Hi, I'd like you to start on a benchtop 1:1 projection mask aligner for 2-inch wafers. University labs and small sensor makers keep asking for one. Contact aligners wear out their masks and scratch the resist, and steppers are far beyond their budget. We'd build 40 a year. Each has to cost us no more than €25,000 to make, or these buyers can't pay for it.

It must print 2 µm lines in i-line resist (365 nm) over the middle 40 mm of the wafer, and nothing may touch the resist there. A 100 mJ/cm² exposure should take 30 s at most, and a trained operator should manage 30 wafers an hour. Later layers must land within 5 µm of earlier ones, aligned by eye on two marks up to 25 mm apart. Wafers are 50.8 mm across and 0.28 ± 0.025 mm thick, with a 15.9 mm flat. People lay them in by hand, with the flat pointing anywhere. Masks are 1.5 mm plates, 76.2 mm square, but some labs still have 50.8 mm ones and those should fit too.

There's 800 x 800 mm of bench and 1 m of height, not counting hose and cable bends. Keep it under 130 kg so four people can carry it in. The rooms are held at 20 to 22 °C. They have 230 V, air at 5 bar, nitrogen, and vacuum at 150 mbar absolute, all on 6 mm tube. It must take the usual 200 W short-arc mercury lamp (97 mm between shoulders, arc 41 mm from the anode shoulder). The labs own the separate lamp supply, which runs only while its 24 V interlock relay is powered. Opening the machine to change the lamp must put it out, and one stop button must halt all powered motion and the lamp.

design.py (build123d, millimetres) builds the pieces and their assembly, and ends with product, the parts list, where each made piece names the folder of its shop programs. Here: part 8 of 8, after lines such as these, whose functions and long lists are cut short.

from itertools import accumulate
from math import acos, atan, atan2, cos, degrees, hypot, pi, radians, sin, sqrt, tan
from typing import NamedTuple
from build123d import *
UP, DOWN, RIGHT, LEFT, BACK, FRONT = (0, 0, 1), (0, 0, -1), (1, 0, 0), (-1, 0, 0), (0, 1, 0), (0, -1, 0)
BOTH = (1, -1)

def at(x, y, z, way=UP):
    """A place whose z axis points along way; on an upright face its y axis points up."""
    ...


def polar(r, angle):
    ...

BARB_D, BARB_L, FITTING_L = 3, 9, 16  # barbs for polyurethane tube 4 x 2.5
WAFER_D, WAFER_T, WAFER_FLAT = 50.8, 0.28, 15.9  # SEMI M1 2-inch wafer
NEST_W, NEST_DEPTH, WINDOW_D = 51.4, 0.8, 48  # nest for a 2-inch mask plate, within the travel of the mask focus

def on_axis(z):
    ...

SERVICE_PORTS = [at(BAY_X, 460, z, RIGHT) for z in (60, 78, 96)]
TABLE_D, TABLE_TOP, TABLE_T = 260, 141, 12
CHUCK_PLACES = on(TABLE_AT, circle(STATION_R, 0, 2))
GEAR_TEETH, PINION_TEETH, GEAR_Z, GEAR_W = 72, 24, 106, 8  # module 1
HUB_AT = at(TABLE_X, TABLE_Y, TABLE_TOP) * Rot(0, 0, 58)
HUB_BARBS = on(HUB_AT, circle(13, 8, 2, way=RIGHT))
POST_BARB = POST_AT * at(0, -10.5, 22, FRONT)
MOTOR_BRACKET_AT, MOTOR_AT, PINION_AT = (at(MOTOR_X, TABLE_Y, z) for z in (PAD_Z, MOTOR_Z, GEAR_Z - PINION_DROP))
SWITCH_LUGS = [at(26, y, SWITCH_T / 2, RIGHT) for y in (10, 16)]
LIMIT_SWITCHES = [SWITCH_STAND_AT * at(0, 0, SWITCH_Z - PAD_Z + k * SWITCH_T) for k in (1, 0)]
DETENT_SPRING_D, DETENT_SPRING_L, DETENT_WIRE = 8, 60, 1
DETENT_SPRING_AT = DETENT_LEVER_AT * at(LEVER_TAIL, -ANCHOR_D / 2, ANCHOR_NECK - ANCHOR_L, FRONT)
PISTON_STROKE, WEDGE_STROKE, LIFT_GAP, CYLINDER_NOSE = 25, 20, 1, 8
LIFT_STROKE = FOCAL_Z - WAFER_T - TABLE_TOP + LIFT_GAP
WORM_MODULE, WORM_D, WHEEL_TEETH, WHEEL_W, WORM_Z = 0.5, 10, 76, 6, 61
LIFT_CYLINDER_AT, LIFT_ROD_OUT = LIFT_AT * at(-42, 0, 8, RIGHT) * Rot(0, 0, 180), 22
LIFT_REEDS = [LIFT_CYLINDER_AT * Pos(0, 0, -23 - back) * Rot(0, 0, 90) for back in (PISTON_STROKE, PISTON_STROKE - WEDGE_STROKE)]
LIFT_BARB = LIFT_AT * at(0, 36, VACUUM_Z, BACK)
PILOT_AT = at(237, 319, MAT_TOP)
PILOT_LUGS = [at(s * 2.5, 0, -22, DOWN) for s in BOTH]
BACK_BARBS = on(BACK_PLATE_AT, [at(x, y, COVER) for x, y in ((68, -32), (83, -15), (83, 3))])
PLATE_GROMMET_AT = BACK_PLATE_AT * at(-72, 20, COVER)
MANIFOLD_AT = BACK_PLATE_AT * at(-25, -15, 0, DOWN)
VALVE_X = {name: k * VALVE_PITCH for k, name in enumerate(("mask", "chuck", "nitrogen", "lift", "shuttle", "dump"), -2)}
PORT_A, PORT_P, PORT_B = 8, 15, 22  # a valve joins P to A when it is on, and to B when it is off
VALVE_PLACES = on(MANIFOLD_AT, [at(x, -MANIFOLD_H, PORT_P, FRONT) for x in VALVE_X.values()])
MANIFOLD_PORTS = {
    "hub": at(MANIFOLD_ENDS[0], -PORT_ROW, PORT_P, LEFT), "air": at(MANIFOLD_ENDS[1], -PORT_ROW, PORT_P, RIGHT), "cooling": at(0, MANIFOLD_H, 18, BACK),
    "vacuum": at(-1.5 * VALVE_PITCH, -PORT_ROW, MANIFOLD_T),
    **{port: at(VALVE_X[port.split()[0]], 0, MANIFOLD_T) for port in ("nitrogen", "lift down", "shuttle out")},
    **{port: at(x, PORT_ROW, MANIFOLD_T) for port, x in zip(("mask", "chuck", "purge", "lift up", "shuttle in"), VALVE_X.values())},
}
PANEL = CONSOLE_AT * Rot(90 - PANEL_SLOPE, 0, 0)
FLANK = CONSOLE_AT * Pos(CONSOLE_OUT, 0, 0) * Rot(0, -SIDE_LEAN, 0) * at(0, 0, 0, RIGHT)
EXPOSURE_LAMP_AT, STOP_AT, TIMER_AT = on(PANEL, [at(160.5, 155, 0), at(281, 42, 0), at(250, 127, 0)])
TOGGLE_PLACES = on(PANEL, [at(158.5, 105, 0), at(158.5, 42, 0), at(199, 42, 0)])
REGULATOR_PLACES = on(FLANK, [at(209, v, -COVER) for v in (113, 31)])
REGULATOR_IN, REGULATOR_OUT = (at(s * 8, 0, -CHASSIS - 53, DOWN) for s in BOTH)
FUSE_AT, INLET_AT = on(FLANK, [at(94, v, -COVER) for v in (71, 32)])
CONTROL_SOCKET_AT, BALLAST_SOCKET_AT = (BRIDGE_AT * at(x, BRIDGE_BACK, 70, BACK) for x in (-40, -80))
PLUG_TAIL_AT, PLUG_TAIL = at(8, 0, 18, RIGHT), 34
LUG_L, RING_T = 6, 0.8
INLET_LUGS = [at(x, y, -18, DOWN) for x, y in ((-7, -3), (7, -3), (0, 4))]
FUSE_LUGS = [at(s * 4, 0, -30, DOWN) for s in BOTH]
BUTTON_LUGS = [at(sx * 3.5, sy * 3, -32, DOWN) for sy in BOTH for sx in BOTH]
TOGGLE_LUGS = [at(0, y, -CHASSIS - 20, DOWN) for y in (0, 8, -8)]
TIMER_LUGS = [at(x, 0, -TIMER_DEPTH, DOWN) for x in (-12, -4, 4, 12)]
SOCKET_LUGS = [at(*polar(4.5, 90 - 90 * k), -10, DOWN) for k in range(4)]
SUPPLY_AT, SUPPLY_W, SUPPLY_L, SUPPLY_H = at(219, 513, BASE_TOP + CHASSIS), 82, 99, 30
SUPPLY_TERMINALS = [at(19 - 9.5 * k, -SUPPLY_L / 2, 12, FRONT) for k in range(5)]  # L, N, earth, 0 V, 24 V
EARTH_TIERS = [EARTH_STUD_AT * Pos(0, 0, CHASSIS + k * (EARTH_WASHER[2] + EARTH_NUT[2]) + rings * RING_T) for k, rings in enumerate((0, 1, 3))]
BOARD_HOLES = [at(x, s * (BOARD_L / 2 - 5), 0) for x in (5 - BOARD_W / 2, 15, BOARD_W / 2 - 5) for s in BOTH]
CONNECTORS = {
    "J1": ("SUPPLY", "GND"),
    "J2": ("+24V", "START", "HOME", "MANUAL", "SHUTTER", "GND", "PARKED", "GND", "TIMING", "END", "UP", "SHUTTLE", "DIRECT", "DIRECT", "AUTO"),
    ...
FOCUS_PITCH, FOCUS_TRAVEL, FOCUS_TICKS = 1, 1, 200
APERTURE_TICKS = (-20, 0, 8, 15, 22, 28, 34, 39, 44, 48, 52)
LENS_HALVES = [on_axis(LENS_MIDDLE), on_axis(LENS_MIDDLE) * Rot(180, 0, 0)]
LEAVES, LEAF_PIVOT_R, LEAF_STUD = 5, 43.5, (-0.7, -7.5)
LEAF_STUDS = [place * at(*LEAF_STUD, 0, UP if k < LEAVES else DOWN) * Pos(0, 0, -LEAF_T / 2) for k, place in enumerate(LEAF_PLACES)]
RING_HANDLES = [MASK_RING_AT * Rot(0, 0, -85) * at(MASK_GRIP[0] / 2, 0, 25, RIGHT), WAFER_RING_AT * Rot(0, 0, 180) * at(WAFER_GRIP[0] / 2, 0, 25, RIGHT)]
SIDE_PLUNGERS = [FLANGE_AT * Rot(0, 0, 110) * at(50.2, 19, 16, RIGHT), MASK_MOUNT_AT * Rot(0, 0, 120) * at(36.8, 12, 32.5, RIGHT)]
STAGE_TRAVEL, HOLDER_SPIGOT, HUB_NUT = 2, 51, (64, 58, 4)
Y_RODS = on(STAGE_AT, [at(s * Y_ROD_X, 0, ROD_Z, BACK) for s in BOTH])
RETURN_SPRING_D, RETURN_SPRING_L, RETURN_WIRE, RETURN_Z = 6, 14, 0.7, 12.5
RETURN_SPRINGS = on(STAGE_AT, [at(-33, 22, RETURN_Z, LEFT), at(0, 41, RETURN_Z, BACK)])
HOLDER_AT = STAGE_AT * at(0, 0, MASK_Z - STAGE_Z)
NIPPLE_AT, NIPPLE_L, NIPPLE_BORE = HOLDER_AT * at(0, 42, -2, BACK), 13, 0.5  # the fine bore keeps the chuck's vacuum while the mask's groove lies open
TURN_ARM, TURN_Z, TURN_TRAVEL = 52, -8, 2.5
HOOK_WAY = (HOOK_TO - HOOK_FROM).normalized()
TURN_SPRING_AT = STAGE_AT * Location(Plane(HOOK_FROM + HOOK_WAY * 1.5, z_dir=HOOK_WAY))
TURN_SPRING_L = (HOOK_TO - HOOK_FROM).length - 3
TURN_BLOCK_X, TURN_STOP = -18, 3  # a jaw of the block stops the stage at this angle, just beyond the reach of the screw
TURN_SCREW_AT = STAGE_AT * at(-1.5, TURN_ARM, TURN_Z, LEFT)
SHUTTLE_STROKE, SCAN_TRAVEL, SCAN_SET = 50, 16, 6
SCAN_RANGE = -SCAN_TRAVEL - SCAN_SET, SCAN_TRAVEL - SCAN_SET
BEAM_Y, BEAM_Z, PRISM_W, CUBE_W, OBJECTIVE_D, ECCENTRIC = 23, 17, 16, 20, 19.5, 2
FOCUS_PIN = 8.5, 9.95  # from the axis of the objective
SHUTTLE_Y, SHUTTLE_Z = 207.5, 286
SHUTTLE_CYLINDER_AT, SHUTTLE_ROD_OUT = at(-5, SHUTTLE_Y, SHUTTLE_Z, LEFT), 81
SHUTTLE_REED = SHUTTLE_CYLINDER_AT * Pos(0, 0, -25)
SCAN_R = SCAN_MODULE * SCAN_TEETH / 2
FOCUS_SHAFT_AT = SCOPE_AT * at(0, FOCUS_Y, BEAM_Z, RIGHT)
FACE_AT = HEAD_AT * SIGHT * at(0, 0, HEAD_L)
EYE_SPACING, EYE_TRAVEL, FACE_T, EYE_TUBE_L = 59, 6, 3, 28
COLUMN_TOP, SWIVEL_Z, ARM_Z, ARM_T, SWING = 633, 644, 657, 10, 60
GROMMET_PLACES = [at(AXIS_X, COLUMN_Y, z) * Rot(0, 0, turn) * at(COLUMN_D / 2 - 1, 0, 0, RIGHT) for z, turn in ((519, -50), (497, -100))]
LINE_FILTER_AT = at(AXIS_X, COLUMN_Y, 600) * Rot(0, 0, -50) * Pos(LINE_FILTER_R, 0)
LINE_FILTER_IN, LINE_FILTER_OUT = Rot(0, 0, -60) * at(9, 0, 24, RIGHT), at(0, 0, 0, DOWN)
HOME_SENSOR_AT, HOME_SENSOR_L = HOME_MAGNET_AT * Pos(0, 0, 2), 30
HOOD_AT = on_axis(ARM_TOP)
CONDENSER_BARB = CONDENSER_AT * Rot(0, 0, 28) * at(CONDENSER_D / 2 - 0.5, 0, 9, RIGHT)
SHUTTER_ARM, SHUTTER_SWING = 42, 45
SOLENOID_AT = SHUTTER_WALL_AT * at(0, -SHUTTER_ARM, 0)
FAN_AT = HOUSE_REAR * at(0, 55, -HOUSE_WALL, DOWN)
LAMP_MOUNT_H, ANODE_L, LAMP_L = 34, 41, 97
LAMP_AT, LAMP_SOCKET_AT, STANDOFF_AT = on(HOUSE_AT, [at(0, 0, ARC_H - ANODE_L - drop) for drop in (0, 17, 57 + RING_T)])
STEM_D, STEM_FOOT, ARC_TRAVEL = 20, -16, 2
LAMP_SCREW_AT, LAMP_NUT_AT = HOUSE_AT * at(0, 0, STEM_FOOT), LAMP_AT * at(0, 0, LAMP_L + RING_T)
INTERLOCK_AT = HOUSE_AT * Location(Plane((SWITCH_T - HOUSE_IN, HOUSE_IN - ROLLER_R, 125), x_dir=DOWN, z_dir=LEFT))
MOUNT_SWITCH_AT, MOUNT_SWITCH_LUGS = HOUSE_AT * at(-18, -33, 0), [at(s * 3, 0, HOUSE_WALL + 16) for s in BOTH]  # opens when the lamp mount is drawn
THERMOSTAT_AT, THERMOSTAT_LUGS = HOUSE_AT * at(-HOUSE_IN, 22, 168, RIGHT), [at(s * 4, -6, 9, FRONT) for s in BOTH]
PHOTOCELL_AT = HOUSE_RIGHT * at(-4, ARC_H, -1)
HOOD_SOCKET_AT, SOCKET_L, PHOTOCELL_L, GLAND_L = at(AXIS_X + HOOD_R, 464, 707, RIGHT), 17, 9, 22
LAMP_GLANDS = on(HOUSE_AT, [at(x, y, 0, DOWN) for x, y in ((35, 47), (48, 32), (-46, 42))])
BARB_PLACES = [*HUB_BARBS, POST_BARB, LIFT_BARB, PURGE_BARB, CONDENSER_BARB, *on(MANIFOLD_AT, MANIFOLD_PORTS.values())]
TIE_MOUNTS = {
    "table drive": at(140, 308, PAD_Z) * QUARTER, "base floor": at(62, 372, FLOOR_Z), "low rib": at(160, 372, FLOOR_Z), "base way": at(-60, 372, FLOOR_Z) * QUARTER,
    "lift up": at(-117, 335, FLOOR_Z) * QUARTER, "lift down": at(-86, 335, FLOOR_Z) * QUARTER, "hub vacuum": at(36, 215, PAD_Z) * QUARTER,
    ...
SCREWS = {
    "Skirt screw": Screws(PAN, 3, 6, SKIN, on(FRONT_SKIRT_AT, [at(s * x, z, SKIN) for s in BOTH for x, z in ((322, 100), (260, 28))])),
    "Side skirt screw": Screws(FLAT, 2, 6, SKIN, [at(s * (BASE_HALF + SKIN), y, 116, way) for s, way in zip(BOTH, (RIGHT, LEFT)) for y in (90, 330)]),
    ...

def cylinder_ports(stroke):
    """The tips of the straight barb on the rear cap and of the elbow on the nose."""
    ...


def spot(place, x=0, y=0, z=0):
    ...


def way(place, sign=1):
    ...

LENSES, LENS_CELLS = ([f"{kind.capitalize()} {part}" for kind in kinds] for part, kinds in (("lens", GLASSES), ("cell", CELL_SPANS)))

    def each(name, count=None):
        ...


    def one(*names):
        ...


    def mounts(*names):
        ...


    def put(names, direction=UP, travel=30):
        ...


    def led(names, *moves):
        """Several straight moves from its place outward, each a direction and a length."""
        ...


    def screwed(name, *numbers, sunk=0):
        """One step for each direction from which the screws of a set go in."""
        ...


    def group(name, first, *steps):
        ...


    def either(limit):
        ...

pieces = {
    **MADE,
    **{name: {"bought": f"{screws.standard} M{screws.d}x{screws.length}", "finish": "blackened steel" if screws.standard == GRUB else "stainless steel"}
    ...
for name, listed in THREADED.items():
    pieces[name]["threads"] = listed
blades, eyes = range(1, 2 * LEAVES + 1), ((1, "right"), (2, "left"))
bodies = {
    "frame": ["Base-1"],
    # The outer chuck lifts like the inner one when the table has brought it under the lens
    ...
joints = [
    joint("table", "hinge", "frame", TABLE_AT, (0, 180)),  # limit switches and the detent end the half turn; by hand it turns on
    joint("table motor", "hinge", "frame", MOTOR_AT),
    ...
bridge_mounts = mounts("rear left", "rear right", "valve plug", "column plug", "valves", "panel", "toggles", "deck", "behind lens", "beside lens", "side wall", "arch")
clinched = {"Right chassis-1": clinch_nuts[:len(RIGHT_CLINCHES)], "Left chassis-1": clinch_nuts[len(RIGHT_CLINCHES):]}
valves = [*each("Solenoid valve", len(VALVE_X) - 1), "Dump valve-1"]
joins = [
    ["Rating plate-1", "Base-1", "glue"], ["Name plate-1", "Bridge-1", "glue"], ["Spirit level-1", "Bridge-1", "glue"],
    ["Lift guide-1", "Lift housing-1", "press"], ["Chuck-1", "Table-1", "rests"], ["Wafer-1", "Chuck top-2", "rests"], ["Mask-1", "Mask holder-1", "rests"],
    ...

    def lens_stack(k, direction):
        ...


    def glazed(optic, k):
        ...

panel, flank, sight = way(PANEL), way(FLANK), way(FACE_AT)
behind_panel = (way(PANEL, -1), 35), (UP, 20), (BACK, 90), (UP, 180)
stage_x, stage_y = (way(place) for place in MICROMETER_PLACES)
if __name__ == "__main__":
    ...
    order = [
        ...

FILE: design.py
        group("saddle", "Saddle-1", put(each("Scan runner", 2), DOWN), *screwed("Scan runner screw", sunk=20)),
        group("manifold", "Valve manifold-1", *[put(f"Barb-{k}", way(place), 10) for k, place in enumerate(BARB_PLACES, 1) if k > 6],
              put("Port plug-1", RIGHT, 10), put("Port plug-2", BACK, 10), put(valves), *screwed("Valve screw")),
        group("valves", "Back plate-1", put(each("Bulkhead barb", 3), FRONT), put("Grommet-3", FRONT), put("@manifold", BACK), *screwed("Manifold screw")),
        group("bridge", "Bridge-1", put("@valves", FRONT, 40), *screwed("Back plate screw"),
              *[put(copy, way(place), 10) for copy, place in zip(each("Tie mount", len(TIE_MOUNTS)), TIE_MOUNTS.values()) if copy in bridge_mounts],
              put("Name plate-1", FRONT), put("Spirit level-1"), put(one("Control socket", "Ballast socket"), BACK),
              put("@shuttle cylinder", DOWN, 100), *screwed("Shuttle mount screw"),
              put(one("Shuttle rail", "Shuttle runner"), DOWN, 50), *screwed("Rail screw", 1, 3, 4),
              {**put("Rail screw-2", DOWN), "aside": {"Shuttle runner-1": [SHUTTLE_STROKE + 10, 0, 0]}},
              put("@saddle", DOWN), *screwed("Saddle screw", sunk=40), led(one("Shuttle arm"), (LEFT, 10), (DOWN, 80)), *screwed("Shuttle arm screw"),
              put("Lens shim-1"), put("Lens flange-1", UP, 90), *screwed("Flange screw"), put("Cage collar-1", DOWN), put("@cage", DOWN, 50), *screwed("Cage set screw")),
        *screwed("Earth screw", 2), put("@bridge", UP, 60), *screwed("Bridge screw"),

        group("right console", "Right chassis-1", *[put(copy, way(place), 5) for copy, place in clinched["Right chassis-1"]],
              *screwed("Earth stud"), put("Earth washer-1"), put("Earth nut-1"), put("Power supply-1", LEFT, 140), *screwed("Supply screw"), put(mounts("chassis"))),
        group("left console", "Left chassis-1", *[put(copy, way(place), 5) for copy, place in clinched["Left chassis-1"]],
              put(each("Board standoff", len(BOARD_HOLES)), DOWN), put("Relay board-1", UP, 180), *screwed("Board screw")),
        put("@right console", UP, 200), put("@left console", UP, 200), *screwed("Chassis screw"), *screwed("Earth screw", 1),
        put("Console stay-1", RIGHT), put("Console stay-2", LEFT), *screwed("Stay screw"),
        put(one("Timer", "Timer knob"), panel, 70), led(each("Timer screw"), (way(PANEL, -1), 80), (UP, 120)), led(mounts("timer back"), (way(PANEL, -1), 15), (UP, 120)),
        put(one("Exposure lamp", "Exposure lamp lens"), panel, 35), put(one("Stop switch", "Stop button"), panel, 35),
        led(each("Panel nut", 2), (way(PANEL, -1), 42), (UP, 25), (BACK, 90), (UP, 180)),
        *[led([f"Toggle switch-{k}", f"Toggle lever-{k}"], *behind_panel) for k in (1, 2, 3)], put(each("Toggle nut", 3), panel),
        put("Fuse holder-1", flank, 35), put("Panel nut-3", way(FLANK, -1), 35), put("Mains inlet-1", flank), *screwed("Inlet screw"),
        put(each("Regulator", 2), way(FLANK, -1), 15), put(["Panel nut-4", "Panel nut-5"], flank), put(each("Regulator knob", 2), flank),
        *[put(f"Earth {part}-{k}", UP, 20) for k in (2, 3) for part in ("washer", "nut")],
        put(each("Console back", 2), BACK), *screwed("Console back screw"), *screwed("Stay back screw"),
        group("right cover", "Right cover-1", put(each("Hatch ledge", 2), DOWN)), group("left cover", "Left cover-1", put(each("Hatch ledge", 4)[2:], DOWN)),
        put("@right cover", UP, 190), put("@left cover", UP, 190), *screwed("Cover screw"), *screwed("Stay top screw"),
        put(each("Hatch", 2)), *screwed("Hatch screw"), put("Mains plug-1", flank),

        put("Wafer focus ring-1"), *screwed("Wafer ring screw"), *screwed("Drag screw", 1, 2, 3), put("Ring handle-2", way(RING_HANDLES[1])),
        *[group(f"blade {k}", f"Iris blade-{k}", put(f"Iris stud-{k}", way(place), 5), put(f"Iris pivot-{k}", way(place, -1), 8)) for k, place in zip(blades, LEAF_STUDS)],
        group("iris", "Iris ring-1", *[put(f"@blade {k}", way(place), 10) for k, place in zip(blades, LEAF_STUDS)]),
        *[group(f"{cell} {k}", f"{cell}-{k}", put(f"{optic}-{k}", way(half), 50)) for k, half in enumerate(LENS_HALVES, 1) for cell, optic in zip(LENS_CELLS, LENSES)],
        group("lens", "Lower barrel-1", put("Thread sleeve-1", DOWN, 130), *lens_stack(2, DOWN), *screwed("Centring screw"),
              put("Lower iris cam-1", UP, 40), put("@iris", UP, 40), put("Upper iris cam-1"), *screwed("Iris cam screw"),
              put("Aperture ring-1", UP, 40), *screwed("Iris pin"),
              put("Upper barrel-1"), *lens_stack(1, UP), put("Aperture index-1", UP, 110), *screwed("Aperture index screw"),
              put("Mount sleeve-1"), put("Mask mount-1"), *screwed("Mount set screw"), put("Mask focus ring-1"), *screwed("Mask ring screw"), *screwed("Drag screw", 4, 5, 6),
              put("Ring handle-1", way(RING_HANDLES[0])), put("Mask tube-1", UP, 70), *screwed("Mask tube key", sunk=8), put("Side plunger-2", way(SIDE_PLUNGERS[1]))),
        put("@lens", UP, 120), *screwed("Barrel key", sunk=8), put("Side plunger-1", way(SIDE_PLUNGERS[0]), 35),
        group("stage plate", "Stage plate-1", put(each("Spring post", 2)), put("Turn block-1"), *screwed("Turn block screw"), put("Turn screw-1", way(TURN_SCREW_AT)),
              put("Turn clip-1", -TURN_SCREW_AT.x_axis.direction, 12), put(one("Stage bearing inner ring", "Stage bearing outer ring"), DOWN), put("Stage hub-1"), put("Hub nut-1", DOWN)),
        put("@stage plate"), *screwed("Stage plate screw"),
        group("slides", "Y slide-1", put("X slide-1"), put(each("X rod", 2), stage_x, 100), *screwed("Rod screw", 1, 2, 3, 4),
              put("X anvil-1", stage_x), put("Y anvil-1", stage_y), put("Return spring-1")),
        group("stage housing", "Stage housing-1", put(each("Stage pin", 2), DOWN), put(each("Micrometer bracket", 2), DOWN), *screwed("Bracket screw")),
        put("@stage housing"), *screwed("Stage screw"), put("Turn spring-1", (HOOK_WAY.Y, -HOOK_WAY.X, 0)),
        put("@slides"), put(each("Y rod", 2), way(Y_RODS[0]), 120), *screwed("Rod screw", 5, 6, 7, 8), put("Return spring-2"),
        put("Stage cover-1"), *screwed("Stage cover screw"), put("Mask holder-1"), *screwed("Holder screw"),
        put("Mask nipple-1", way(NIPPLE_AT)), put(each("Mask pin", 3)), put("Mask-1"),
        *[put([f"Micrometer {part}-{k}" for part in ("body", "display", "thimble")], direction) for k, direction in ((1, stage_x), (2, stage_y))], *screwed("Stem set screw", sunk=50),

        group("neck", "Neck-1", put("Fold prism-2", DOWN, 40), put("Fold prism-3", UP, 40), put("Head ring-1"), *screwed("Head ring screw")),
        group("tube lens", "Lens plate-1", put("Tube lens-1")),
        group("drum", "Filter drum-1", put("Viewing filter-1", RIGHT), put("Drum washer-1", BACK)),
        group("microscope", "Microscope body-1", put("Fold prism-1", FRONT, 40), put("@tube lens", DOWN, 20), *screwed("Lens plate screw"), put("@neck"), *screwed("Neck screw"),
              put("@drum", FRONT, 50), put("Front cover-1", FRONT), *screwed("Front cover screw"), put("Drum knob-1", FRONT), *screwed("Small knob screw", 3),
              put("Objective tube-1", BACK), put("Objective lens-1", BACK), put("Nose-1", BACK, 50), *screwed("Nose screw"), put("Splitter cube-1"),
              put("Focus shaft-1", RIGHT, 75), put("Focus bush-1", RIGHT), put("Small knob-1", RIGHT), *screwed("Small knob screw", 1),
              put(each("Scan rail", 2)), *screwed("Scan rail screw"), put("Scan rack-1"), *screwed("Rack screw")),
        put("@microscope", FRONT, 140), *screwed("Scan stop screw"),
        group("scan drive", "Scan shaft-1", put("Scan pinion-1", LEFT)), put("@scan drive", RIGHT, 50), put("Scan bush-1", RIGHT, 90),
        put("Scan washer-1", RIGHT), put("Small knob-2", RIGHT), *screwed("Small knob screw", 2),
        group("eyes", "Head face-1", put(each("Eye slide", 2), sight), *[put(each(name, 2), way(FACE_AT, -1)) for name in ("Eye washer", "Eye nut")],
              put(["Fold prism-4", "Fold prism-5"], way(FACE_AT, -1))),
        group("head", "Binocular head-1", put("Inclining prism-1", DOWN), put("Binocular prism-1", sight), put("@eyes", sight),
              {**put(each("Face screw"), sight, 45), "aside": {copy: [s * EYE_TRAVEL, 0, 0] for side, s in zip(("right", "left"), BOTH) for copy in bodies[f"{side} eye"][:4]}},
              put(each("Eye tube", 2), sight), *screwed("Collimating screw"), put(each("Dioptre sleeve", 2), sight),
              *[put([f"Eyepiece-{k}", f"Eye lens-{k}"], sight) for k in (1, 2)], *screwed("Eyepiece screw")),
        put("@head"), put("Head clamp screw-1", RIGHT),

        put("Column socket-1"), *screwed("Socket screw"), put("Column-1", UP, 100), *screwed("Column set screw"),
        *[put(f"Grommet-{k}", way(place), 10) for k, place in zip((1, 2), GROMMET_PLACES)], put("Line filter-1", LINE_FILTER_AT.x_axis.direction),
        put("Capital pin-1"), put("Column capital-1"), *screwed("Capital screw", sunk=6),
        put(one("Swing pin", "Home magnet")), put("Swing buffer-1"), put("Swivel ring-1"), put("Swivel nut-1"), put(one("Ball plunger", "Plunger ball"), DOWN, 15),
        group("collector", "Optic cell-1", *glazed("Collector lens-1", 3)),
        group("rear panel", "House rear-1", put("Optic cell-2", FRONT), put("Cell nut-2", BACK), *glazed("Spherical mirror-1", 4), put("Fan-1", FRONT), *screwed("Fan screw"),
              put("Light shield-1", FRONT), *screwed("Shield screw", 1, 2)),
        group("lamp mount", "Lamp mount-1", put("Lamp screw-1", DOWN), put("Lamp stem-1", UP, 50), *screwed("Stem key", sunk=25), *screwed("Lamp stop screw", sunk=25),
              put("Standoff-1"), put(mounts("lamp mount"), DOWN)),
        group("left panel", "House left-1", put(["Limit switch-3", "Switch lever-3"], RIGHT), *screwed("Interlock screw"), put("Thermostat-1", RIGHT), *screwed("Thermostat screw"),
              put("Switch shade-1", RIGHT), *screwed("Shield screw", 3, 4)),
        group("lamp house", "House front-1", put("@collector", BACK), put("Cell nut-1", FRONT), put("House right-1", BACK), put("@left panel", BACK), *screwed("Panel screw", *range(1, 9)),
              put("House floor-1", DOWN), put(each("Gland", 3), DOWN), put("Mount switch-1"), *screwed("House earth screw"), put("House roof-1"), *screwed("End plate screw"),
              put("Chimney cap-1"), *screwed("Chimney screw"), put("Photocell-1", RIGHT), *screwed("Photocell screw"),
              put(each("Insulator", 4), FRONT), put("Lamp bracket-1", FRONT), *screwed("House screw"), *glazed("Heat filter-1", 2)),
        group("filter blade", "Shutter blade-1", put(one("Alignment filter", "Printing filter"), BACK)),
        group("shutter", "Shutter wall-1", *glazed("Integrator-1", 1), put(one("Shutter solenoid case", "Shutter solenoid shaft"), FRONT), *screwed("Solenoid screw"),
              put(each("Buffer pin", 2), BACK), put(each("Shutter buffer", 2), BACK), put("@filter blade", BACK), *screwed("Blade set screw"),
              put(mounts("shutter wall"), FRONT)),
        group("relay", "Relay wall-1", put("Relay lens-1", FRONT)),
        group("condenser", "Condenser cell-1", put("Condenser lens-1"), put("Condenser retainer-1"), put("Barb-6", way(CONDENSER_BARB))),
        group("mirror", "Mirror mount-1", put(each("Mirror cheek", 2)), *screwed("Cheek screw", sunk=17), put("Turning mirror-1")),
        group("illuminator", "Arm-1", put("Home sensor-1"), put("Sensor nut-1"),
              put("@relay"), put("@shutter"), put("@lamp house", BACK), *screwed("Wall screw"),
              put("@mirror"), *screwed("Mirror mount screw"), put("Condenser lock ring-1", DOWN), put("@condenser", DOWN)),
        put("@illuminator", UP, 90), *screwed("Arm screw"),
        # The lamp's cables are clamped in their glands before the mount goes in. The lamp is fitted, and later changed, through the open rear of its house
        put("@lamp mount", DOWN, 110), put(each("Lamp mount washer", 3), DOWN), *screwed("Lamp mount screw", sunk=LAMP_MOUNT_H),
        *[led(one(name), (UP, 10), (BACK, 90)) for name in ("Lamp socket", "Mercury lamp", "Lamp nut")],
        put("@rear panel", BACK, 45), *screwed("Panel screw", *range(9, 13)), put("Rear cover-1", BACK), *screwed("Rear cover screw"),
        group("hood", "Hood-1", put("Hood socket-1", RIGHT), put(mounts("hood"), LEFT, 10)), put("@hood", UP, 130), *screwed("Hood screw", sunk=50), *screwed("Hood top screw"),
    ]

    def end(copy, place, length=0, by="fitting"):
        return {"on": copy, "by": by, "at": spot(place, z=length), "out": way(place, -1 if length < 0 else 1)}

    def onward(x, y, z, direction):
        """The line goes on outside the machine."""
        return {"by": "open", "at": [x, y, z], "out": list(direction)}

    def barb(k):
        return end(f"Barb-{k}", BARB_PLACES[k - 1], BARB_L)

    def valve(port, **more):
        """A hose from the base is pushed on after the bridge is bolted down, through the opening in its rear."""
        return {**barb(len(BARB_PLACES) - len(MANIFOLD_PORTS) + list(MANIFOLD_PORTS).index(port) + 1), **more}

    def bulkhead(k, side=1):
        return end(f"Bulkhead barb-{k}", BACK_BARBS[k - 1], side * BARB_L)

    def service(k, side=1):
        return end(f"Service fitting-{k}", SERVICE_PORTS[k - 1], side * FITTING_L)

    def regulator(k, port):
        return {**end(f"Regulator-{k}", REGULATOR_PLACES[k - 1] * port), "after": WIRING_STEP}

    def leads(copy, place, by="lead"):
        """The two wires of a motor, coil or sensor."""
        return {**end(copy, place, by=by), "row": list(place.x_axis.direction), "pitch": 2}

    def terminals(copy, frame, places, by="solder", length=LUG_L):
        tips = [(frame * place * Pos(0, 0, length)).position for place in places]
        return {"on": copy, "by": by, "at": list(sum(tips, Vector()) / len(tips)), "out": way(frame * places[0]), "pins": {str(k): list(tip) for k, tip in enumerate(tips, 1)}}

    def ring(copy, place, direction, d=4):
        """place is the face that presses on the ring."""
        return {"on": copy, "by": f"ring M{d}", "at": spot(place, z=-RING_T), "out": list(direction), "row": way(place)}

    def header(reference):
        return {"board": "Relay board-1", "ref": reference}

    def tied(*names, d=5):
        return {name: {"tie": mounts(name)[0], "at": spot(TIE_MOUNTS[name], z=4.6 + d / 2), "along": list(TIE_MOUNTS[name].x_axis.direction)} for name in names}

    def grommet(k):
        place = [*GROMMET_PLACES, PLATE_GROMMET_AT][k - 1]
        return {"grommet": {"by": f"Grommet-{k}", "at": spot(place, z=-1), "along": way(place, -1)}}

    def gland(k):
        return {"gland": {"by": f"Gland-{k}", "at": spot(LAMP_GLANDS[k - 1], z=7), "along": UP}}

    def stripped(k):
        """Where the jacket ends inside the lamp house."""
        return {"by": "strip", "at": spot(LAMP_GLANDS[k - 1], z=-15), "along": UP, "body": "swing"}

    def line(name, kind, d, first, last, *route, holds=None, after=None, **more):
        """A harness of one tube or cable."""
        return {"name": name, "ends": {"a": first, "b": last}, "holds": holds or {}, "runs": [["a", *route, "b"]],
                "cables": [{"kind": kind, "d": d, "from": "a", "to": "b", **more}], **({"after": after} if after else {})}

    def tube(name, after, *ends_and_route, **more):
        return line(name, "clear PU hose 4x2.5", 4, *ends_and_route, after=after, **more)

    def mains_wire(name, net, first, last, *route, holds=None, after=None):
        colour, amps = {"L": ("brown", 0.3), "N": ("blue", 0.3), "P": ("green-yellow", 0)}[net[0]]
        return {"name": name, "after": after or WIRING_STEP, "ends": {"a": first, "b": last}, "holds": holds or {}, "runs": [["a", *route, "b"]],
                "wires": [[net, "a.1", "b.1", f"0.75 mm2 {colour}", amps]]}

    def from_header(reference, *far_ends):
        """One wire for each pin of a plug on the board; a far end is a terminal and its current."""
        colours = {"+24V": "red", "SUPPLY": "red", "GND": "black"}
        others = ("white", "yellow", "orange", "violet", "grey")
        return [[net, f"{reference}.{pin}", far, f"AWG{22 if amps > 1 else 24} {colours.get(net, others[pin % len(others)])}", amps]
                for pin, (net, (far, amps)) in enumerate(zip(CONNECTORS[reference], far_ends), 1)]

    def pins(name, amps, *numbers):
        return [(f"{name}.{number}", amps) for number in numbers or (1, 2)]

    def hood_plug(direction, mate):
        """The pair is parted with the hood lifted 45; the loom's lead would let it rise 130."""
        return {"by": "JST SM 2", "at": spot(HOOD_AT, 5, 111, 17), "out": list(direction), "row": list(BACK), "body": "swing", "mates": mate, "after": "@hood"}

    def laced(*route):
        return {"via": list(route), "cover": "ties"}

    def lamp_cable(name, kind, k, outside, route, *cores):
        """From the ballast through a gland; in the lamp house each core, with its net, colour, current, terminal and route, goes on in PTFE."""
        numbered = [(str(pin), *core) for pin, core in enumerate(cores, 1)]
        return {"name": name, "after": COLUMN_STEP, "holds": gland(k),
                "ends": {"ballast": outside, "strip": stripped(k), **{net.lower(): terminal for net, _, _, terminal, _ in cores}},
                "runs": [["ballast", *route, "gland", 22, "strip"], *[["strip", *inside, net.lower()] for net, *_, inside in cores]],
                "cables": [{"kind": kind, "d": 7, "from": "ballast", "to": "strip", "cores": [[net, pin, pin, colour, amps] for pin, net, colour, amps, *_ in numbered]}],
                "wires": [[net, f"strip.{pin}", f"{net.lower()}.1", f"1.5 mm2 PTFE {colour}", amps] for pin, net, colour, amps, *_ in numbered]}

    # Hoses and looms are laid while their rooms are open: in the base, on the back plate, under the bridge, in the consoles, and down the column
    BASE_STEP, PLATE_STEP, BRIDGE_STEP, WIRING_STEP, COLUMN_STEP = "Detent spring-1", "Manifold screw-1", "Cage set screw-3", "Regulator knob-2", "Arm screw-1"
    lift_up, lift_down = (end("Lift cylinder case-1", LIFT_CYLINDER_AT * port) for port in cylinder_ports(PISTON_STROKE))
    shuttle_out, shuttle_in = (end("Shuttle cylinder case-1", SHUTTLE_CYLINDER_AT * port) for port in cylinder_ports(SHUTTLE_STROKE))
    reed_down, reed_up, reed_parked = (leads(f"Reed switch-{k}", place * tail) for k, place, tail in zip(
        (1, 2, 3), (*LIFT_REEDS, SHUTTLE_REED), (at(0, 10.5, -4, BACK), at(0, 10.5, -4, BACK), at(0, 8.5, -7.5, DOWN))))
    inlet_l, inlet_n, inlet_pe = (terminals("Mains inlet-1", INLET_AT, [lug], "spade 4.8") for lug in INLET_LUGS)
    fuse_in, fuse_out = (terminals("Fuse holder-1", FUSE_AT, [lug], "spade 4.8") for lug in FUSE_LUGS)
    stop_l, stop_l_out, stop_n, stop_n_out = (terminals("Stop switch-1", STOP_AT, [lug], "spade 2.8") for lug in BUTTON_LUGS)
    supply_l, supply_n, supply_pe = (terminals("Power supply-1", SUPPLY_AT, [place], "ferrule", 0) for place in SUPPLY_TERMINALS[:3])
    stud = [ring("Earth stud-1", EARTH_TIERS[tier] * Pos(0, 0, -under * RING_T), (*polar(1, angle), 0)) for tier, under, angle in ((1, 0, -35), (2, 1, -75), (2, 0, -115))]
    console_earth, lamp_house_earth = (ring(f"Earth screw-{k}", place, direction) for k, place, direction in zip((1, 2), SCREWS["Earth screw"].places, (BACK, RIGHT)))
    fan_cores = [("+24V", "red", "fan.1", 0.13), ("GND", "black", "fan.2", 0.18), ("ENABLE", "white", "interlock.1", 0.05), ("PE", "green-yellow", "earth.1", 0)]

    # Supplies
    #   230 V 0.3 A: cord, inlet, fuse 1 A, both poles of the stop switch, power supply. The earth stud bonds supply, base and, by the fan cable, the lamp house.
    #   24 V 2.2 A: power supply, panel loom, J1 and fuse 2 A on the relay board, and from there
    #     J2, panel loom: exposure button and its lamp 0.04 A, timer 0.08 A, three toggles;
    #     J3, base loom: table motor 0.3 A from K3 and K7, two limit switches, two reed switches of the lift, pilot lamp 0.02 A;
    #     J4, valve loom: six valves of 0.04 A. K4 lifts; K8 gives the chuck's vacuum and the nitrogen 0.4 s after the wafer has met the pads, so that the half ball
    #       levels before it is locked. The dump valve is on the 24 V itself: the stop switch or a power cut shuts off the air and vents both cylinders;
    #     J5, column loom: shutter solenoid 0.25 A, fan 0.13 A by the fan cable, reed switch of the shuttle, and the home sensor,
    #       through which shutter, timer and the mask's vacuum valve are fed, 0.44 A.
    #   Lamp 57 V 3.5 A: from its ballast, which stands apart, by the anode and cathode cables; the anode cable has the lamp house's own protective earth of 1.5 mm2.
    #     The ballast's relay, 0.05 A, takes the fan's 24 V and returns through the switches of the rear panel and of the lamp mount, and the thermostat:
    #     the stop switch, an open house or a hot one puts the lamp out.
    #   Air comes at 5 bar and is set to 2 for the cylinders, nitrogen to 1 bar for wafer and mask, each by its regulator; vacuum 150 mbar for chuck and mask.
    harnesses = [
        *[line(f"{name} supply", f"{colour} PU hose 6 mm", 6, service(k), onward(392, 460, z, (-1, 0, slope)), length)
          for k, name, colour, z, slope, length in ((1, "Air", "blue", 50, 0.2, 82), (2, "Nitrogen", "blue", 62, 0.3, 83), (3, "Vacuum", "grey", 75, 0.4, 84.5))],
        tube("Air feed", BASE_STEP, service(1, -1), regulator(1, REGULATOR_IN), 410, [190, 490, 62], [150, 545, 125], [190, 585, 215]),
        tube("Nitrogen feed", BASE_STEP, service(2, -1), regulator(2, REGULATOR_IN), 360, [190, 478, 80], [158, 525, 120], [165, 575, 160], [205, 586, 158]),
        tube("Vacuum feed", BASE_STEP, service(3, -1), valve("vacuum", after=WIRING_STEP), 435, [190, 470, 98], [129, 490, 90], [40, 505, 120], [-30, 485, 195]),
        tube("Set air", WIRING_STEP, regulator(1, REGULATOR_OUT), valve("air"), 330, [190, 530, 228], [125, 510, 222], [85, 470, 228], [76, 418, 208]),
        tube("Set nitrogen", WIRING_STEP, regulator(2, REGULATOR_OUT), valve("nitrogen"), 385, [225, 568, 168], [185, 520, 195], [125, 498, 209], [30, 485, 205], [-10, 460, 199]),
        tube("Lift up", BASE_STEP, valve("lift up", after=WIRING_STEP), lift_up, 329, [0, 462, 160], [-2, 466, 105], [0, 432, 78], [-75, 398, 52], "lift up", 54, holds=tied("lift up", d=4)),
        tube("Lift down", BASE_STEP, valve("lift down", after=WIRING_STEP), lift_down, 325, [4, 474, 165], [3, 474, 112], [1, 432, 90], [-55, 388, 60], "lift down", 85, holds=tied("lift down", d=4)),
        tube("Chuck vacuum", BASE_STEP, valve("chuck", after=WIRING_STEP), barb(4), 270, [-27, 451, 168], [0, 448, 140], [12, 456, 104], [11, 432, 79]),
        tube("Hub vacuum", BASE_STEP, valve("hub", after=WIRING_STEP), barb(3), 490, [-88, 430, 200], [-50, 475, 150], [12, 470, 95], [19, 432, 82], [48, 340, 56], [46, 250, 52], "hub vacuum", 69,
             holds=tied("hub vacuum", d=4)),
        tube("Hub jumper", "Barb-2", barb(1), barb(2), 176, *[spot(HUB_AT, x, y, 11) for x, y in ((33, -14), (18, -33), (-10, -45), (-38, -44), (-50, -20))]),
        tube("Purge link", PLATE_STEP, valve("purge"), bulkhead(1, -1), 150, [0, 450, 182], [55, 446, 178]),
        tube("Shuttle in link", PLATE_STEP, valve("shuttle in"), bulkhead(2, -1), 130, [55, 452, 191]),
        tube("Shuttle out link", PLATE_STEP, valve("shuttle out"), bulkhead(3, -1), 140, [55, 456, 204]),
        tube("Wafer purge", BRIDGE_STEP, bulkhead(1), barb(5), 80),
        tube("Shuttle in", BRIDGE_STEP, bulkhead(2), shuttle_in, 143, [101, 335, 228], "side wall", 149, [100, 222, 276], [60, SHUTTLE_Y, 276], holds=tied("side wall", d=4)),
        tube("Shuttle out", BRIDGE_STEP, bulkhead(3), shuttle_out, 110, [98, 350, 245], "arch", 100, [92, 265, 285], holds=tied("arch", d=4)),
        tube("Mask cooling", COLUMN_STEP, barb(6), valve("cooling"), 238, [88, 325, 622], [88, 352, 580], [62, 372, 532], "grommet", 545, [18, 431, 470], [18, 431, 300], [10, 500, 225],
             [-14, 490, 150], [-15, 430, 140], holds=grommet(1)),
        tube("Mask link", "Line filter-1", end("Mask nipple-1", NIPPLE_AT, NIPPLE_L), end("Line filter-1", LINE_FILTER_AT * LINE_FILTER_IN), 64),
        tube("Mask vacuum", "Line filter-1", end("Line filter-1", LINE_FILTER_AT * LINE_FILTER_OUT), valve("mask"), 190, [54, 372, 562], [66, 354, 530], [40, 352, 503],
             "grommet", 390, [6, 422, 450], [6, 422, 300], [-30, 462, 240], [-46, 458, 195], holds=grommet(2)),
        line("Photocell lead", "black cable 2x0.14", 4, end("Photocell-1", PHOTOCELL_AT, PHOTOCELL_L, "lead"), end("Hood socket-1", HOOD_SOCKET_AT, SOCKET_L, "mould"), 128,
             [108, 535, 731], [118, 500, 720], [110, 470, 709], amps=0.01),
        line("Mains cord", "black mains cable 3x0.75", 7, end("Mains plug-1", INLET_AT * PLUG_TAIL_AT, PLUG_TAIL, "mould"), onward(385, 545, 40, UP), 142, [368, 535, 125], amps=1),
        line("Ballast interlock", "black cable 2x0.5", 5, end("Ballast socket-1", BALLAST_SOCKET_AT, SOCKET_L, "mould"), onward(-80, 700, 60, UP), 175, [-74, 685, 165], amps=0.05),
        mains_wire("Live to fuse", "L", inlet_l, fuse_in, 60, [282, 463, 172]),
        mains_wire("Live to stop switch", "L_FUSED", fuse_out, stop_l, 65, [274, 455, 184], [288, 442, 162]),
        mains_wire("Neutral to stop switch", "N", inlet_n, stop_n, 70, [280, 464, 146], [290, 442, 147]),
        mains_wire("Live to supply", "L_SWITCHED", stop_l_out, supply_l, 80, [272, 442, 160], [246, 440, 146]),
        mains_wire("Neutral to supply", "N_SWITCHED", stop_n_out, supply_n, 90, [272, 440, 148], [240, 432, 141]),
        mains_wire("Earth to stud", "PE", inlet_pe, stud[0], 90, [284, 476, 160], [305, 492, 142]),
        mains_wire("Earth to supply", "PE", stud[2], supply_pe, 132, [267, 485, 136], [262, 448, 133], [232, 440, 132], after="Earth nut-2"),
        mains_wire("Earth to base", "PE", stud[1], console_earth, 145, [284, 450, 131], [268, 420, 132], "chassis", 115, [196, 450, 131], [174, 470, 130],
                   holds=tied("chassis", d=2.4), after="Earth nut-2"),
        {"name": "Panel loom", "after": WIRING_STEP,
         "ends": {"J1": header("J1"), "J2": header("J2"), "supply": terminals("Power supply-1", SUPPLY_AT, SUPPLY_TERMINALS[3:], "ferrule", 0),
                  "button": terminals("Exposure lamp-1", EXPOSURE_LAMP_AT, BUTTON_LUGS), "timer": terminals("Timer-1", TIMER_AT, TIMER_LUGS),
                  **{name: terminals(f"Toggle switch-{k}", place, TOGGLE_LUGS) for k, name, place in zip((1, 2, 3), ("manual", "release", "align"), TOGGLE_PLACES)}},
         "holds": {"plugs": {"at": [-146, 546, 210], "along": (1, 1, 0)}, **tied("rear left", "rear right", "panel", d=7.2), **tied("toggles"), **tied("timer back", d=3.4)},
         "runs": [["J1", 145, [-188, 495, 203], "plugs"], ["J2", 75, "plugs"],
                  laced("plugs", 130, [-104, 566, 216], "rear left", 136, "rear right", 150, [122, 568, 222], [143, 548, 240], "panel"),
                  ["panel", 85, "button"], ["panel", 145, [170, 475, 254], "timer back", 75, [278, 480, 244], [266, 490, 230], "timer"], ["panel", 110, "manual"],
                  laced("panel", 110, [137, 465, 235], "toggles"), ["toggles", 80, [150, 440, 156], "release"], ["toggles", 120, [165, 450, 152], [200, 432, 154], "align"],
                  ["toggles", 110, [165, 452, 150], [195, 440, 142], "supply"]],
         "wires": [*from_header("J1", *pins("supply", 1.2, 2, 1)),
                   *from_header("J2", *pins("button", 0.3), *pins("manual", 0.3), *pins("button", 0.04, 3, 4), *pins("timer", 0.4, 1, 2, 3, 4), *pins("align", 0.04, 1, 2, 3),
                                *pins("release", 0.03))]},
        {"name": "Base loom", "after": BASE_STEP,
         "ends": {"J3": {**header("J3"), "after": WIRING_STEP}, "motor": leads("Table motor case-1", MOTOR_AT * at(0, 17, -50, BACK)), "down": reed_down, "up": reed_up,
                  "pilot": terminals("Pilot lamp-1", PILOT_AT, PILOT_LUGS),
                  **{f"limit{k}": terminals(f"Limit switch-{k}", place, SWITCH_LUGS) for k, place in zip((1, 2), LIMIT_SWITCHES)}},
         "holds": {**tied("table drive", "base floor"), **tied("low rib", d=3), **tied("base way", d=6)},
         "runs": [laced("J3", 330, [-150, 482, 185], [-133, 488, 130], [-104, 488, 86], [-64, 460, 82], [-60, 428, 74], "base way"),
                  ["base way", 101, [-69, 315, 52], "down"], ["base way", 100, [-57, 315, 52], "up"], laced("base way", 147, [-35, 345, 34], [15, 364, 34], "base floor"),
                  ["base floor", 100, "low rib", 145, [190, 368, 62], [210, 348, 76], "pilot"], laced("base floor", 125, [128, 350, 37], "table drive"),
                  ["table drive", 60, "motor"], ["table drive", 90, [140, 282, 70], "limit1"], ["table drive", 75, [132, 282, 62], "limit2"]],
         "wires": from_header("J3", *pins("motor", 0.3), *pins("limit1", 0.03), *pins("limit2", 0.09), *pins("down", 0.03), *pins("up", 0.05), *pins("pilot", 0.02))},

        {"name": "Valve loom", "after": WIRING_STEP,
         "ends": {"J4": header("J4"), **{name: leads(copy, place * Pos(0, 0, 27)) for name, copy, place in zip(VALVE_X, valves, VALVE_PLACES)}},
         "holds": {**tied("valve plug", "valves", d=5.4), "valve row": {"at": [-50, 425, 272], "along": RIGHT}},
         "runs": [laced("J4", 125, [-168, 456, 185], [-130, 448, 176], "valve plug", 120, [-104, 500, 210], [-84, 490, 232], "valves", 68, "valve row"),
                  *[["valve row", 62 + 9 * k, name] for k, name in enumerate(VALVE_X)]],
         "wires": from_header("J4", *[pin for name in VALVE_X for pin in pins(name, 0.04)])},
        {"name": "Column loom", "after": COLUMN_STEP,
         "ends": {"J5": {**header("J5"), "fitted_in_place": True, "after": WIRING_STEP}, "earth": {**lamp_house_earth, "after": "Earth screw-2"},
                  "shutter": leads("Shutter solenoid case-1", SOLENOID_AT * at(-8, 8, 20), "solder"), "parked": reed_parked,
                  "home": leads("Home sensor-1", HOME_SENSOR_AT * Pos(0, 0, HOME_SENSOR_L)),
                  "photocell": hood_plug(LEFT, "Hood tail.plug"), "control": terminals("Control socket-1", CONTROL_SOCKET_AT, SOCKET_LUGS),
                  "ballast": terminals("Ballast socket-1", BALLAST_SOCKET_AT, SOCKET_LUGS[:2])},
         "holds": {**tied("column plug", "deck"), **tied("shutter wall", "behind lens", "beside lens", d=3.4), "sockets": {"at": [-25, 545, 200], "along": BACK}},
         "runs": [laced("J5", 130, [-170, 556, 184], [-132, 552, 166], "column plug", 150, [-104, 512, 222], [-78, 498, 270], "deck"),
                  {"via": ["deck", 525, [-5, 470, 280], [2, 436, 300], [0, 432, 450], [6, 420, 600], [4, 420, 665], "shutter wall"], "cover": "twisted"},
                  ["shutter wall", 65, [-14, 412, 720], "shutter"], ["shutter wall", 100, [-22, 405, 720], "home"],
                  ["shutter wall", 150, [-24, 415, 715], [-30, 395, 705], [-30, 378, 690], [-20, 386, 684], "photocell"],
                  ["deck", 283, [-20, 468, 288], [-58, 425, 255], [-62, 388, 232], [-55, 368, 265], "behind lens", 146, [70, 345, 293], "beside lens", 125, [80, 215, 295], "parked"],
                  laced("deck", 135, [-12, 500, 250], "sockets"), ["sockets", 60, "control"], ["sockets", 80, [-52, 570, 196], "ballast"], ["sockets", 105, [-18, 572, 160], "earth"]],
         "wires": [*from_header("J5", *pins("shutter", 0.25), *pins("photocell", 0.002), *pins("control", 0.18), *pins("parked", 0.4), *pins("home", 0.44)),
                   ["+24V", "control.1", "ballast.1", "AWG24 red", 0.05], ["ENABLE", "control.3", "ballast.2", "AWG24 white", 0.05],
                   ["PE", "control.4", "earth.1", "0.75 mm2 green-yellow"]]},
        {"name": "Hood tail", "after": mounts("hood")[0],
         "ends": {"socket": terminals("Hood socket-1", HOOD_SOCKET_AT, SOCKET_LUGS[:2]), "plug": hood_plug(RIGHT, "Column loom.photocell")},
         "holds": tied("hood", d=2.4),
         "runs": [["socket", 70, [44, 464, 698], [58, 452, 692], [58, 440, 692], "hood", 52, [54, 395, 688], "plug"]],
         "wires": [["+24V", "plug.1", "socket.1", "AWG24 red", 0.002], ["LIGHT", "plug.2", "socket.2", "AWG24 grey", 0.002]]},
        lamp_cable("Lamp anode", "black high-voltage cable 2x1.5", 1, onward(170, 680, 3.5, LEFT), (700, [80, 675, 10], [10, 650, 120], [3, 635, 314], [26, 615, 411]),
                   ("ANODE", "white", 3.5, {**ring("Standoff-1", LAMP_SOCKET_AT, RIGHT, 5), "after": "Lamp mount screw-1"}, (125, [50, 580, 630], [48, 556, 665])),
                   ("PE", "green-yellow", 0, ring("House earth screw-2", SCREWS["House earth screw"].places[1], (*polar(1, 125), 0)), (80, [33, 588, 622]))),
        lamp_cable("Lamp cathode", "grey high-voltage cable 1x1.5", 2, onward(290, 700, 3.5, LEFT), (700, [185, 698, 10], [100, 665, 120], [78, 635, 319], [72, 610, 417]),
                   ("CATHODE", "white", 3.5, {**ring("Mercury lamp-1", LAMP_NUT_AT, RIGHT), "after": "Mercury lamp-1"}, (230, [58, 580, 700], [54, 560, 775]))),
        {"name": "Fan cable", "after": "Lamp mount screw-1",
         "ends": {"plug": {**end("Control socket-1", CONTROL_SOCKET_AT, SOCKET_L, "mould"), "fitted_in_place": True}, "strip": stripped(3),
                  "fan": {**leads("Fan-1", FAN_AT * at(16, 29.3, 15), "spade 2.8"), "pitch": 5},
                  "interlock": terminals("Limit switch-3", INTERLOCK_AT, SWITCH_LUGS), "mount": terminals("Mount switch-1", MOUNT_SWITCH_AT, MOUNT_SWITCH_LUGS),
                  "thermostat": terminals("Thermostat-1", THERMOSTAT_AT, THERMOSTAT_LUGS),
                  "earth": ring("House earth screw-1", SCREWS["House earth screw"].places[0], BACK)},
         "holds": {**gland(3), **tied("lamp mount", d=6)},
         "runs": [["plug", 505, [-30, 670, 225], [-30, 635, 305], [-16, 570, 393], [-35, 535, 510], "lamp mount"],
                  {"via": ["lamp mount", 262, [30, 523, 520], [37, 536, 478], [22, 560, 452], [-5, 578, 476], [-28, 586, 520], "gland"], "dressed": True},
                  ["gland", 22, "strip"], ["strip", 112, [-30, 570, 630], "fan"], ["strip", 80, "interlock"], ["strip", 65, [-34, 580, 620], "earth"],
                  ["strip", 145, [-40, 574, 675], "thermostat"], ["strip", 140, [-38, 570, 640], [-28, 530, 648], "mount"]],
         "cables": [{"kind": "white cable 4x0.5", "d": 6, "from": "plug", "to": "strip",
                     "cores": [[net, str(k), str(k), colour, amps] for k, (net, colour, _, amps) in enumerate(fan_cores, 1)]}],
         "wires": [*[[net, f"strip.{k}", far, f"AWG22 PTFE {colour}", amps] for k, (net, colour, far, amps) in enumerate(fan_cores, 1)],
                   ["SHUT", "interlock.2", "mount.1", "AWG22 PTFE violet", 0.05], ["COOL", "mount.2", "thermostat.1", "AWG22 PTFE grey", 0.05],
                   ["GND", "thermostat.2", "fan.2", "AWG22 PTFE black", 0.05]]},
    ]

    product = {
        "name": "Projection mask aligner",
        "yearly": 40,
        "pieces": pieces,
        "bodies": bodies,
        "joins": joins,
        "joints": joints,
        "stops": [
            *[{"joint": name, "at": end, "between": pair} for name, ends, pair in (
                ("wedge", (0,), one("Lift cylinder rod", "Lift cylinder case")),
                ("wedge", (WEDGE_STROKE,), one("Wedge", "Lift spindle")),  # the spindle can rise no further once the wafer is on the pads
                ("shuttle", (0, SHUTTLE_STROKE), one("Shuttle cylinder rod", "Shuttle cylinder case")),
                ("chuck", (0,), ["Chuck-2", "Table-1"]),
                ("chuck", (LIFT_STROKE - LIFT_GAP,), one("Wafer", "Pad ring")),
                ("lens", either(FOCUS_TRAVEL), one("Lower barrel", "Barrel key")),
                ("mask height", either(FOCUS_TRAVEL), one("Mask tube", "Mask tube key")),
                ("aperture", (-APERTURE_TICKS[-1], -APERTURE_TICKS[0]), one("Iris pin", "Lower barrel")),
                ("mask y", either(STAGE_TRAVEL), one("Y slide", "Stage housing")),
                ("mask x", either(STAGE_TRAVEL), one("X slide", "Y slide")),
                ("scan", SCAN_RANGE, one("Scan rack", "Scan stop screw")),
                ("arc height", either(ARC_TRAVEL), one("Lamp stem", "Stem key")),
                ("lamp screw", either(360 * ARC_TRAVEL), one("Lamp screw", "Lamp stop screw")),
                ("mask rotation", (-TURN_STOP,), one("Stage pin", "Turn block")),
                ("mask rotation screw", (-360 * TURN_TRAVEL / 0.5,), one("Turn screw", "Turn block")),
                ("mask rotation screw", (360 * TURN_TRAVEL / 0.5,), one("Turn clip", "Turn block")),
                ("right eye", (0, EYE_TRAVEL), ["Eye slide-1", "Head face-1"]),
                ("left eye", (0, EYE_TRAVEL), ["Eye slide-2", "Head face-1"]),
                ("shutter", (0,), one("Shutter blade", "Shutter buffer")),
                ("shutter", (SHUTTER_SWING,), ["Shutter blade-1", "Shutter buffer-2"]),
                ("swing", (-SWING, 0), one("Swivel ring", "Swing buffer"))) for end in ends],
        ],
        "couples": [
            {"follows": "table motor", "drive": "table", "ratio": -GEAR_TEETH / PINION_TEETH, "between": one("Table pinion", "Table gear")},
            {"follows": "worm", "drive": "rotation knob", "ratio": 1, "between": ["Mitre gear-2", "Mitre gear-1"]},
            {"follows": "wafer rotation", "drive": "worm", "ratio": 1 / WHEEL_TEETH, "between": one("Worm wheel", "Worm")},
            {"follows": "lens", "drive": "wafer focus", "ratio": -FOCUS_PITCH / 360, "between": one("Thread sleeve", "Wafer focus ring")},
            {"follows": "mask height", "drive": "mask focus", "ratio": -FOCUS_PITCH / 360, "between": one("Mask tube", "Mask focus ring")},
            {"follows": "scan", "drive": "scan knob", "ratio": radians(SCAN_R), "between": one("Scan rack", "Scan pinion")},
        ],
        "loops": [{"type": "slot", "between": ["objective", "focus knob"], "at": spot(FOCUS_SHAFT_AT, 0, ECCENTRIC, sum(FOCUS_PIN) / 2), "axis": RIGHT, "along": UP}],
        "followers": [
            {"joint": "lift", "between": one("Lift spindle", "Wedge"), "toward": -1},
            {"joint": "chuck", "between": ["Chuck-2", "Half ball-1"], "toward": -1},
            *[{"joint": f"iris blade {k}", "between": [f"Iris stud-{k}", f"{'Upper' if k <= LEAVES else 'Lower'} iris cam-1"], "pushed": True} for k in blades],
            {"joint": "detent", "between": one("Plunger ball", "Swivel ring"), "toward": 1},
            {"joint": "table detent", "between": one("Detent roller", "Index ring"), "toward": -1},
            *[{"joint": f"limit switch {k}", "between": [f"Switch lever-{k}", f"Index cam-{k}"], "toward": 1} for k in (1, 2)],
            {"joint": "arc height", "between": one("Lamp stem", "Lamp screw"), "toward": -1},
            {"joint": "mask rotation", "between": one("Stage pin", "Turn screw"), "toward": 1},
            {"joint": "mask y", "between": ["Y anvil-1", "Micrometer thimble-2"], "toward": -1},
            {"joint": "mask x", "between": ["X anvil-1", "Micrometer thimble-1"], "toward": 1},
        ],
        "springs": [
            {"copy": "Return spring-1", "from": ["mask x", spot(RETURN_SPRINGS[0])], "to": ["mask y", spot(RETURN_SPRINGS[0], z=RETURN_SPRING_L)]},
            {"copy": "Return spring-2", "from": ["mask y", spot(RETURN_SPRINGS[1])], "to": ["mask rotation", spot(RETURN_SPRINGS[1], z=RETURN_SPRING_L)]},
            {"copy": "Turn spring-1", "from": ["mask rotation", spot(TURN_SPRING_AT)], "to": ["mask height", spot(TURN_SPRING_AT, z=TURN_SPRING_L)]},
            {"copy": "Detent spring-1", "from": ["table detent", spot(DETENT_SPRING_AT)], "to": ["frame", spot(DETENT_SPRING_AT, z=DETENT_SPRING_L)]},
        ],
        "drives": [
            {"joint": "table", "by": one("Table motor case", "Table motor shaft"), "rated": 1.1, "peak": 3, "speed": 60, "brake": False},
            # Both cylinders at 2 bar
            {"joint": "wedge", "by": one("Lift cylinder case", "Lift cylinder rod"), "rated": 13, "peak": 15, "speed": 30, "brake": False},
            {"joint": "shuttle", "by": one("Shuttle cylinder case", "Shuttle cylinder rod"), "rated": 13, "peak": 15, "speed": 60, "brake": False},
            {"joint": "shutter", "by": one("Shutter solenoid case", "Shutter solenoid shaft"), "rated": 0.03, "peak": 0.06, "speed": 1500, "brake": False},
        ],
        "tools": [{"on": "Chuck top-2", "at": spot(CHUCK_PLACES[1]), "payload_kg": 0.01}, {"on": "Mask holder-1", "at": spot(HOLDER_AT), "payload_kg": 0.03}],
        "harnesses": harnesses,
        "order": order,
        "show": [
            {"move": {"table": 180, "swing": -45}, "seconds": 1.5},
            {"move": {"table": 0, "swing": 0}, "seconds": 1.5},
            {"move": {"wedge": WEDGE_STROKE, "shuttle": SHUTTLE_STROKE}, "seconds": 0.9},
            {"move": {"wafer focus": 40, "mask focus": -40, "x micrometer": 720, "y micrometer": -720, "mask rotation screw": 360, "rotation knob": 180, "scan knob": 40,
                      "focus knob": 60}, "seconds": 1.2},
            {"move": {"shuttle": 0, "scan knob": 0, "aperture": -22, "timer": -60}, "seconds": 0.9},
            {"move": {"exposure button": -2, "shutter": SHUTTER_SWING}, "seconds": 0.2},
            {"light": True, "seconds": 0.6},
            {"move": {"exposure button": 0, "shutter": 0, "wedge": 0}, "seconds": 0.5},
        ],
        "spec": {
            "size": [724, 659, 879],
            "grams": 115000,
            "volts": 230, "watts": 350, "wafer": WAFER_D, "bar": 5, "mbar": 150, "range_c": [20, 22],  # the watts include the lamp's ballast, which has its own cord
            "loads": [{"joint": "rotation knob", "newton_metres": 0.05}],  # the coupling slips at this torque
            "flows": [
                # The air passages bear the full supply, should the regulator be opened wide
                {"of": "air", "bar": 5, "bore": 1.5, "in": spot(MANIFOLD_AT * MANIFOLD_PORTS["air"], z=BARB_L - 1), "out": spot(VALVE_PLACES[5], z=-1)},
                {"of": "air", "bar": 5, "bore": 1.5, "in": spot(VALVE_PLACES[5], y=PORT_A - PORT_P, z=-1), "out": spot(VALVE_PLACES[3], z=-1)},
                {"of": "nitrogen", "bar": 1, "bore": 1.5, "in": spot(MANIFOLD_AT * MANIFOLD_PORTS["nitrogen"], z=BARB_L - 1), "out": spot(VALVE_PLACES[2], z=-1)},
                {"of": "vacuum", "bore": 1.5, "in": spot(VALVE_PLACES[1], z=-1), "out": spot(MANIFOLD_AT * MANIFOLD_PORTS["vacuum"], z=BARB_L - 1)},
                {"of": "vacuum", "bore": 1.5, "in": spot(on_axis(TABLE_TOP - TABLE_T - 3)), "out": spot(LIFT_BARB, z=BARB_L - 1)},
                {"of": "vacuum", "bore": 1.5, "in": spot(HUB_BARBS[0], z=BARB_L - 1), "out": spot(POST_BARB, z=BARB_L - 1)},
            ],
            "mates": [["Chuck top-1", "wafer chuck 50.8", spot(CHUCK_PLACES[0]), UP], ["Wafer-1", "wafer 50.8"],
                      ["Mask holder-1", "mask nest 50.8", spot(HOLDER_AT, z=-NEST_DEPTH), UP]],
        },
    }
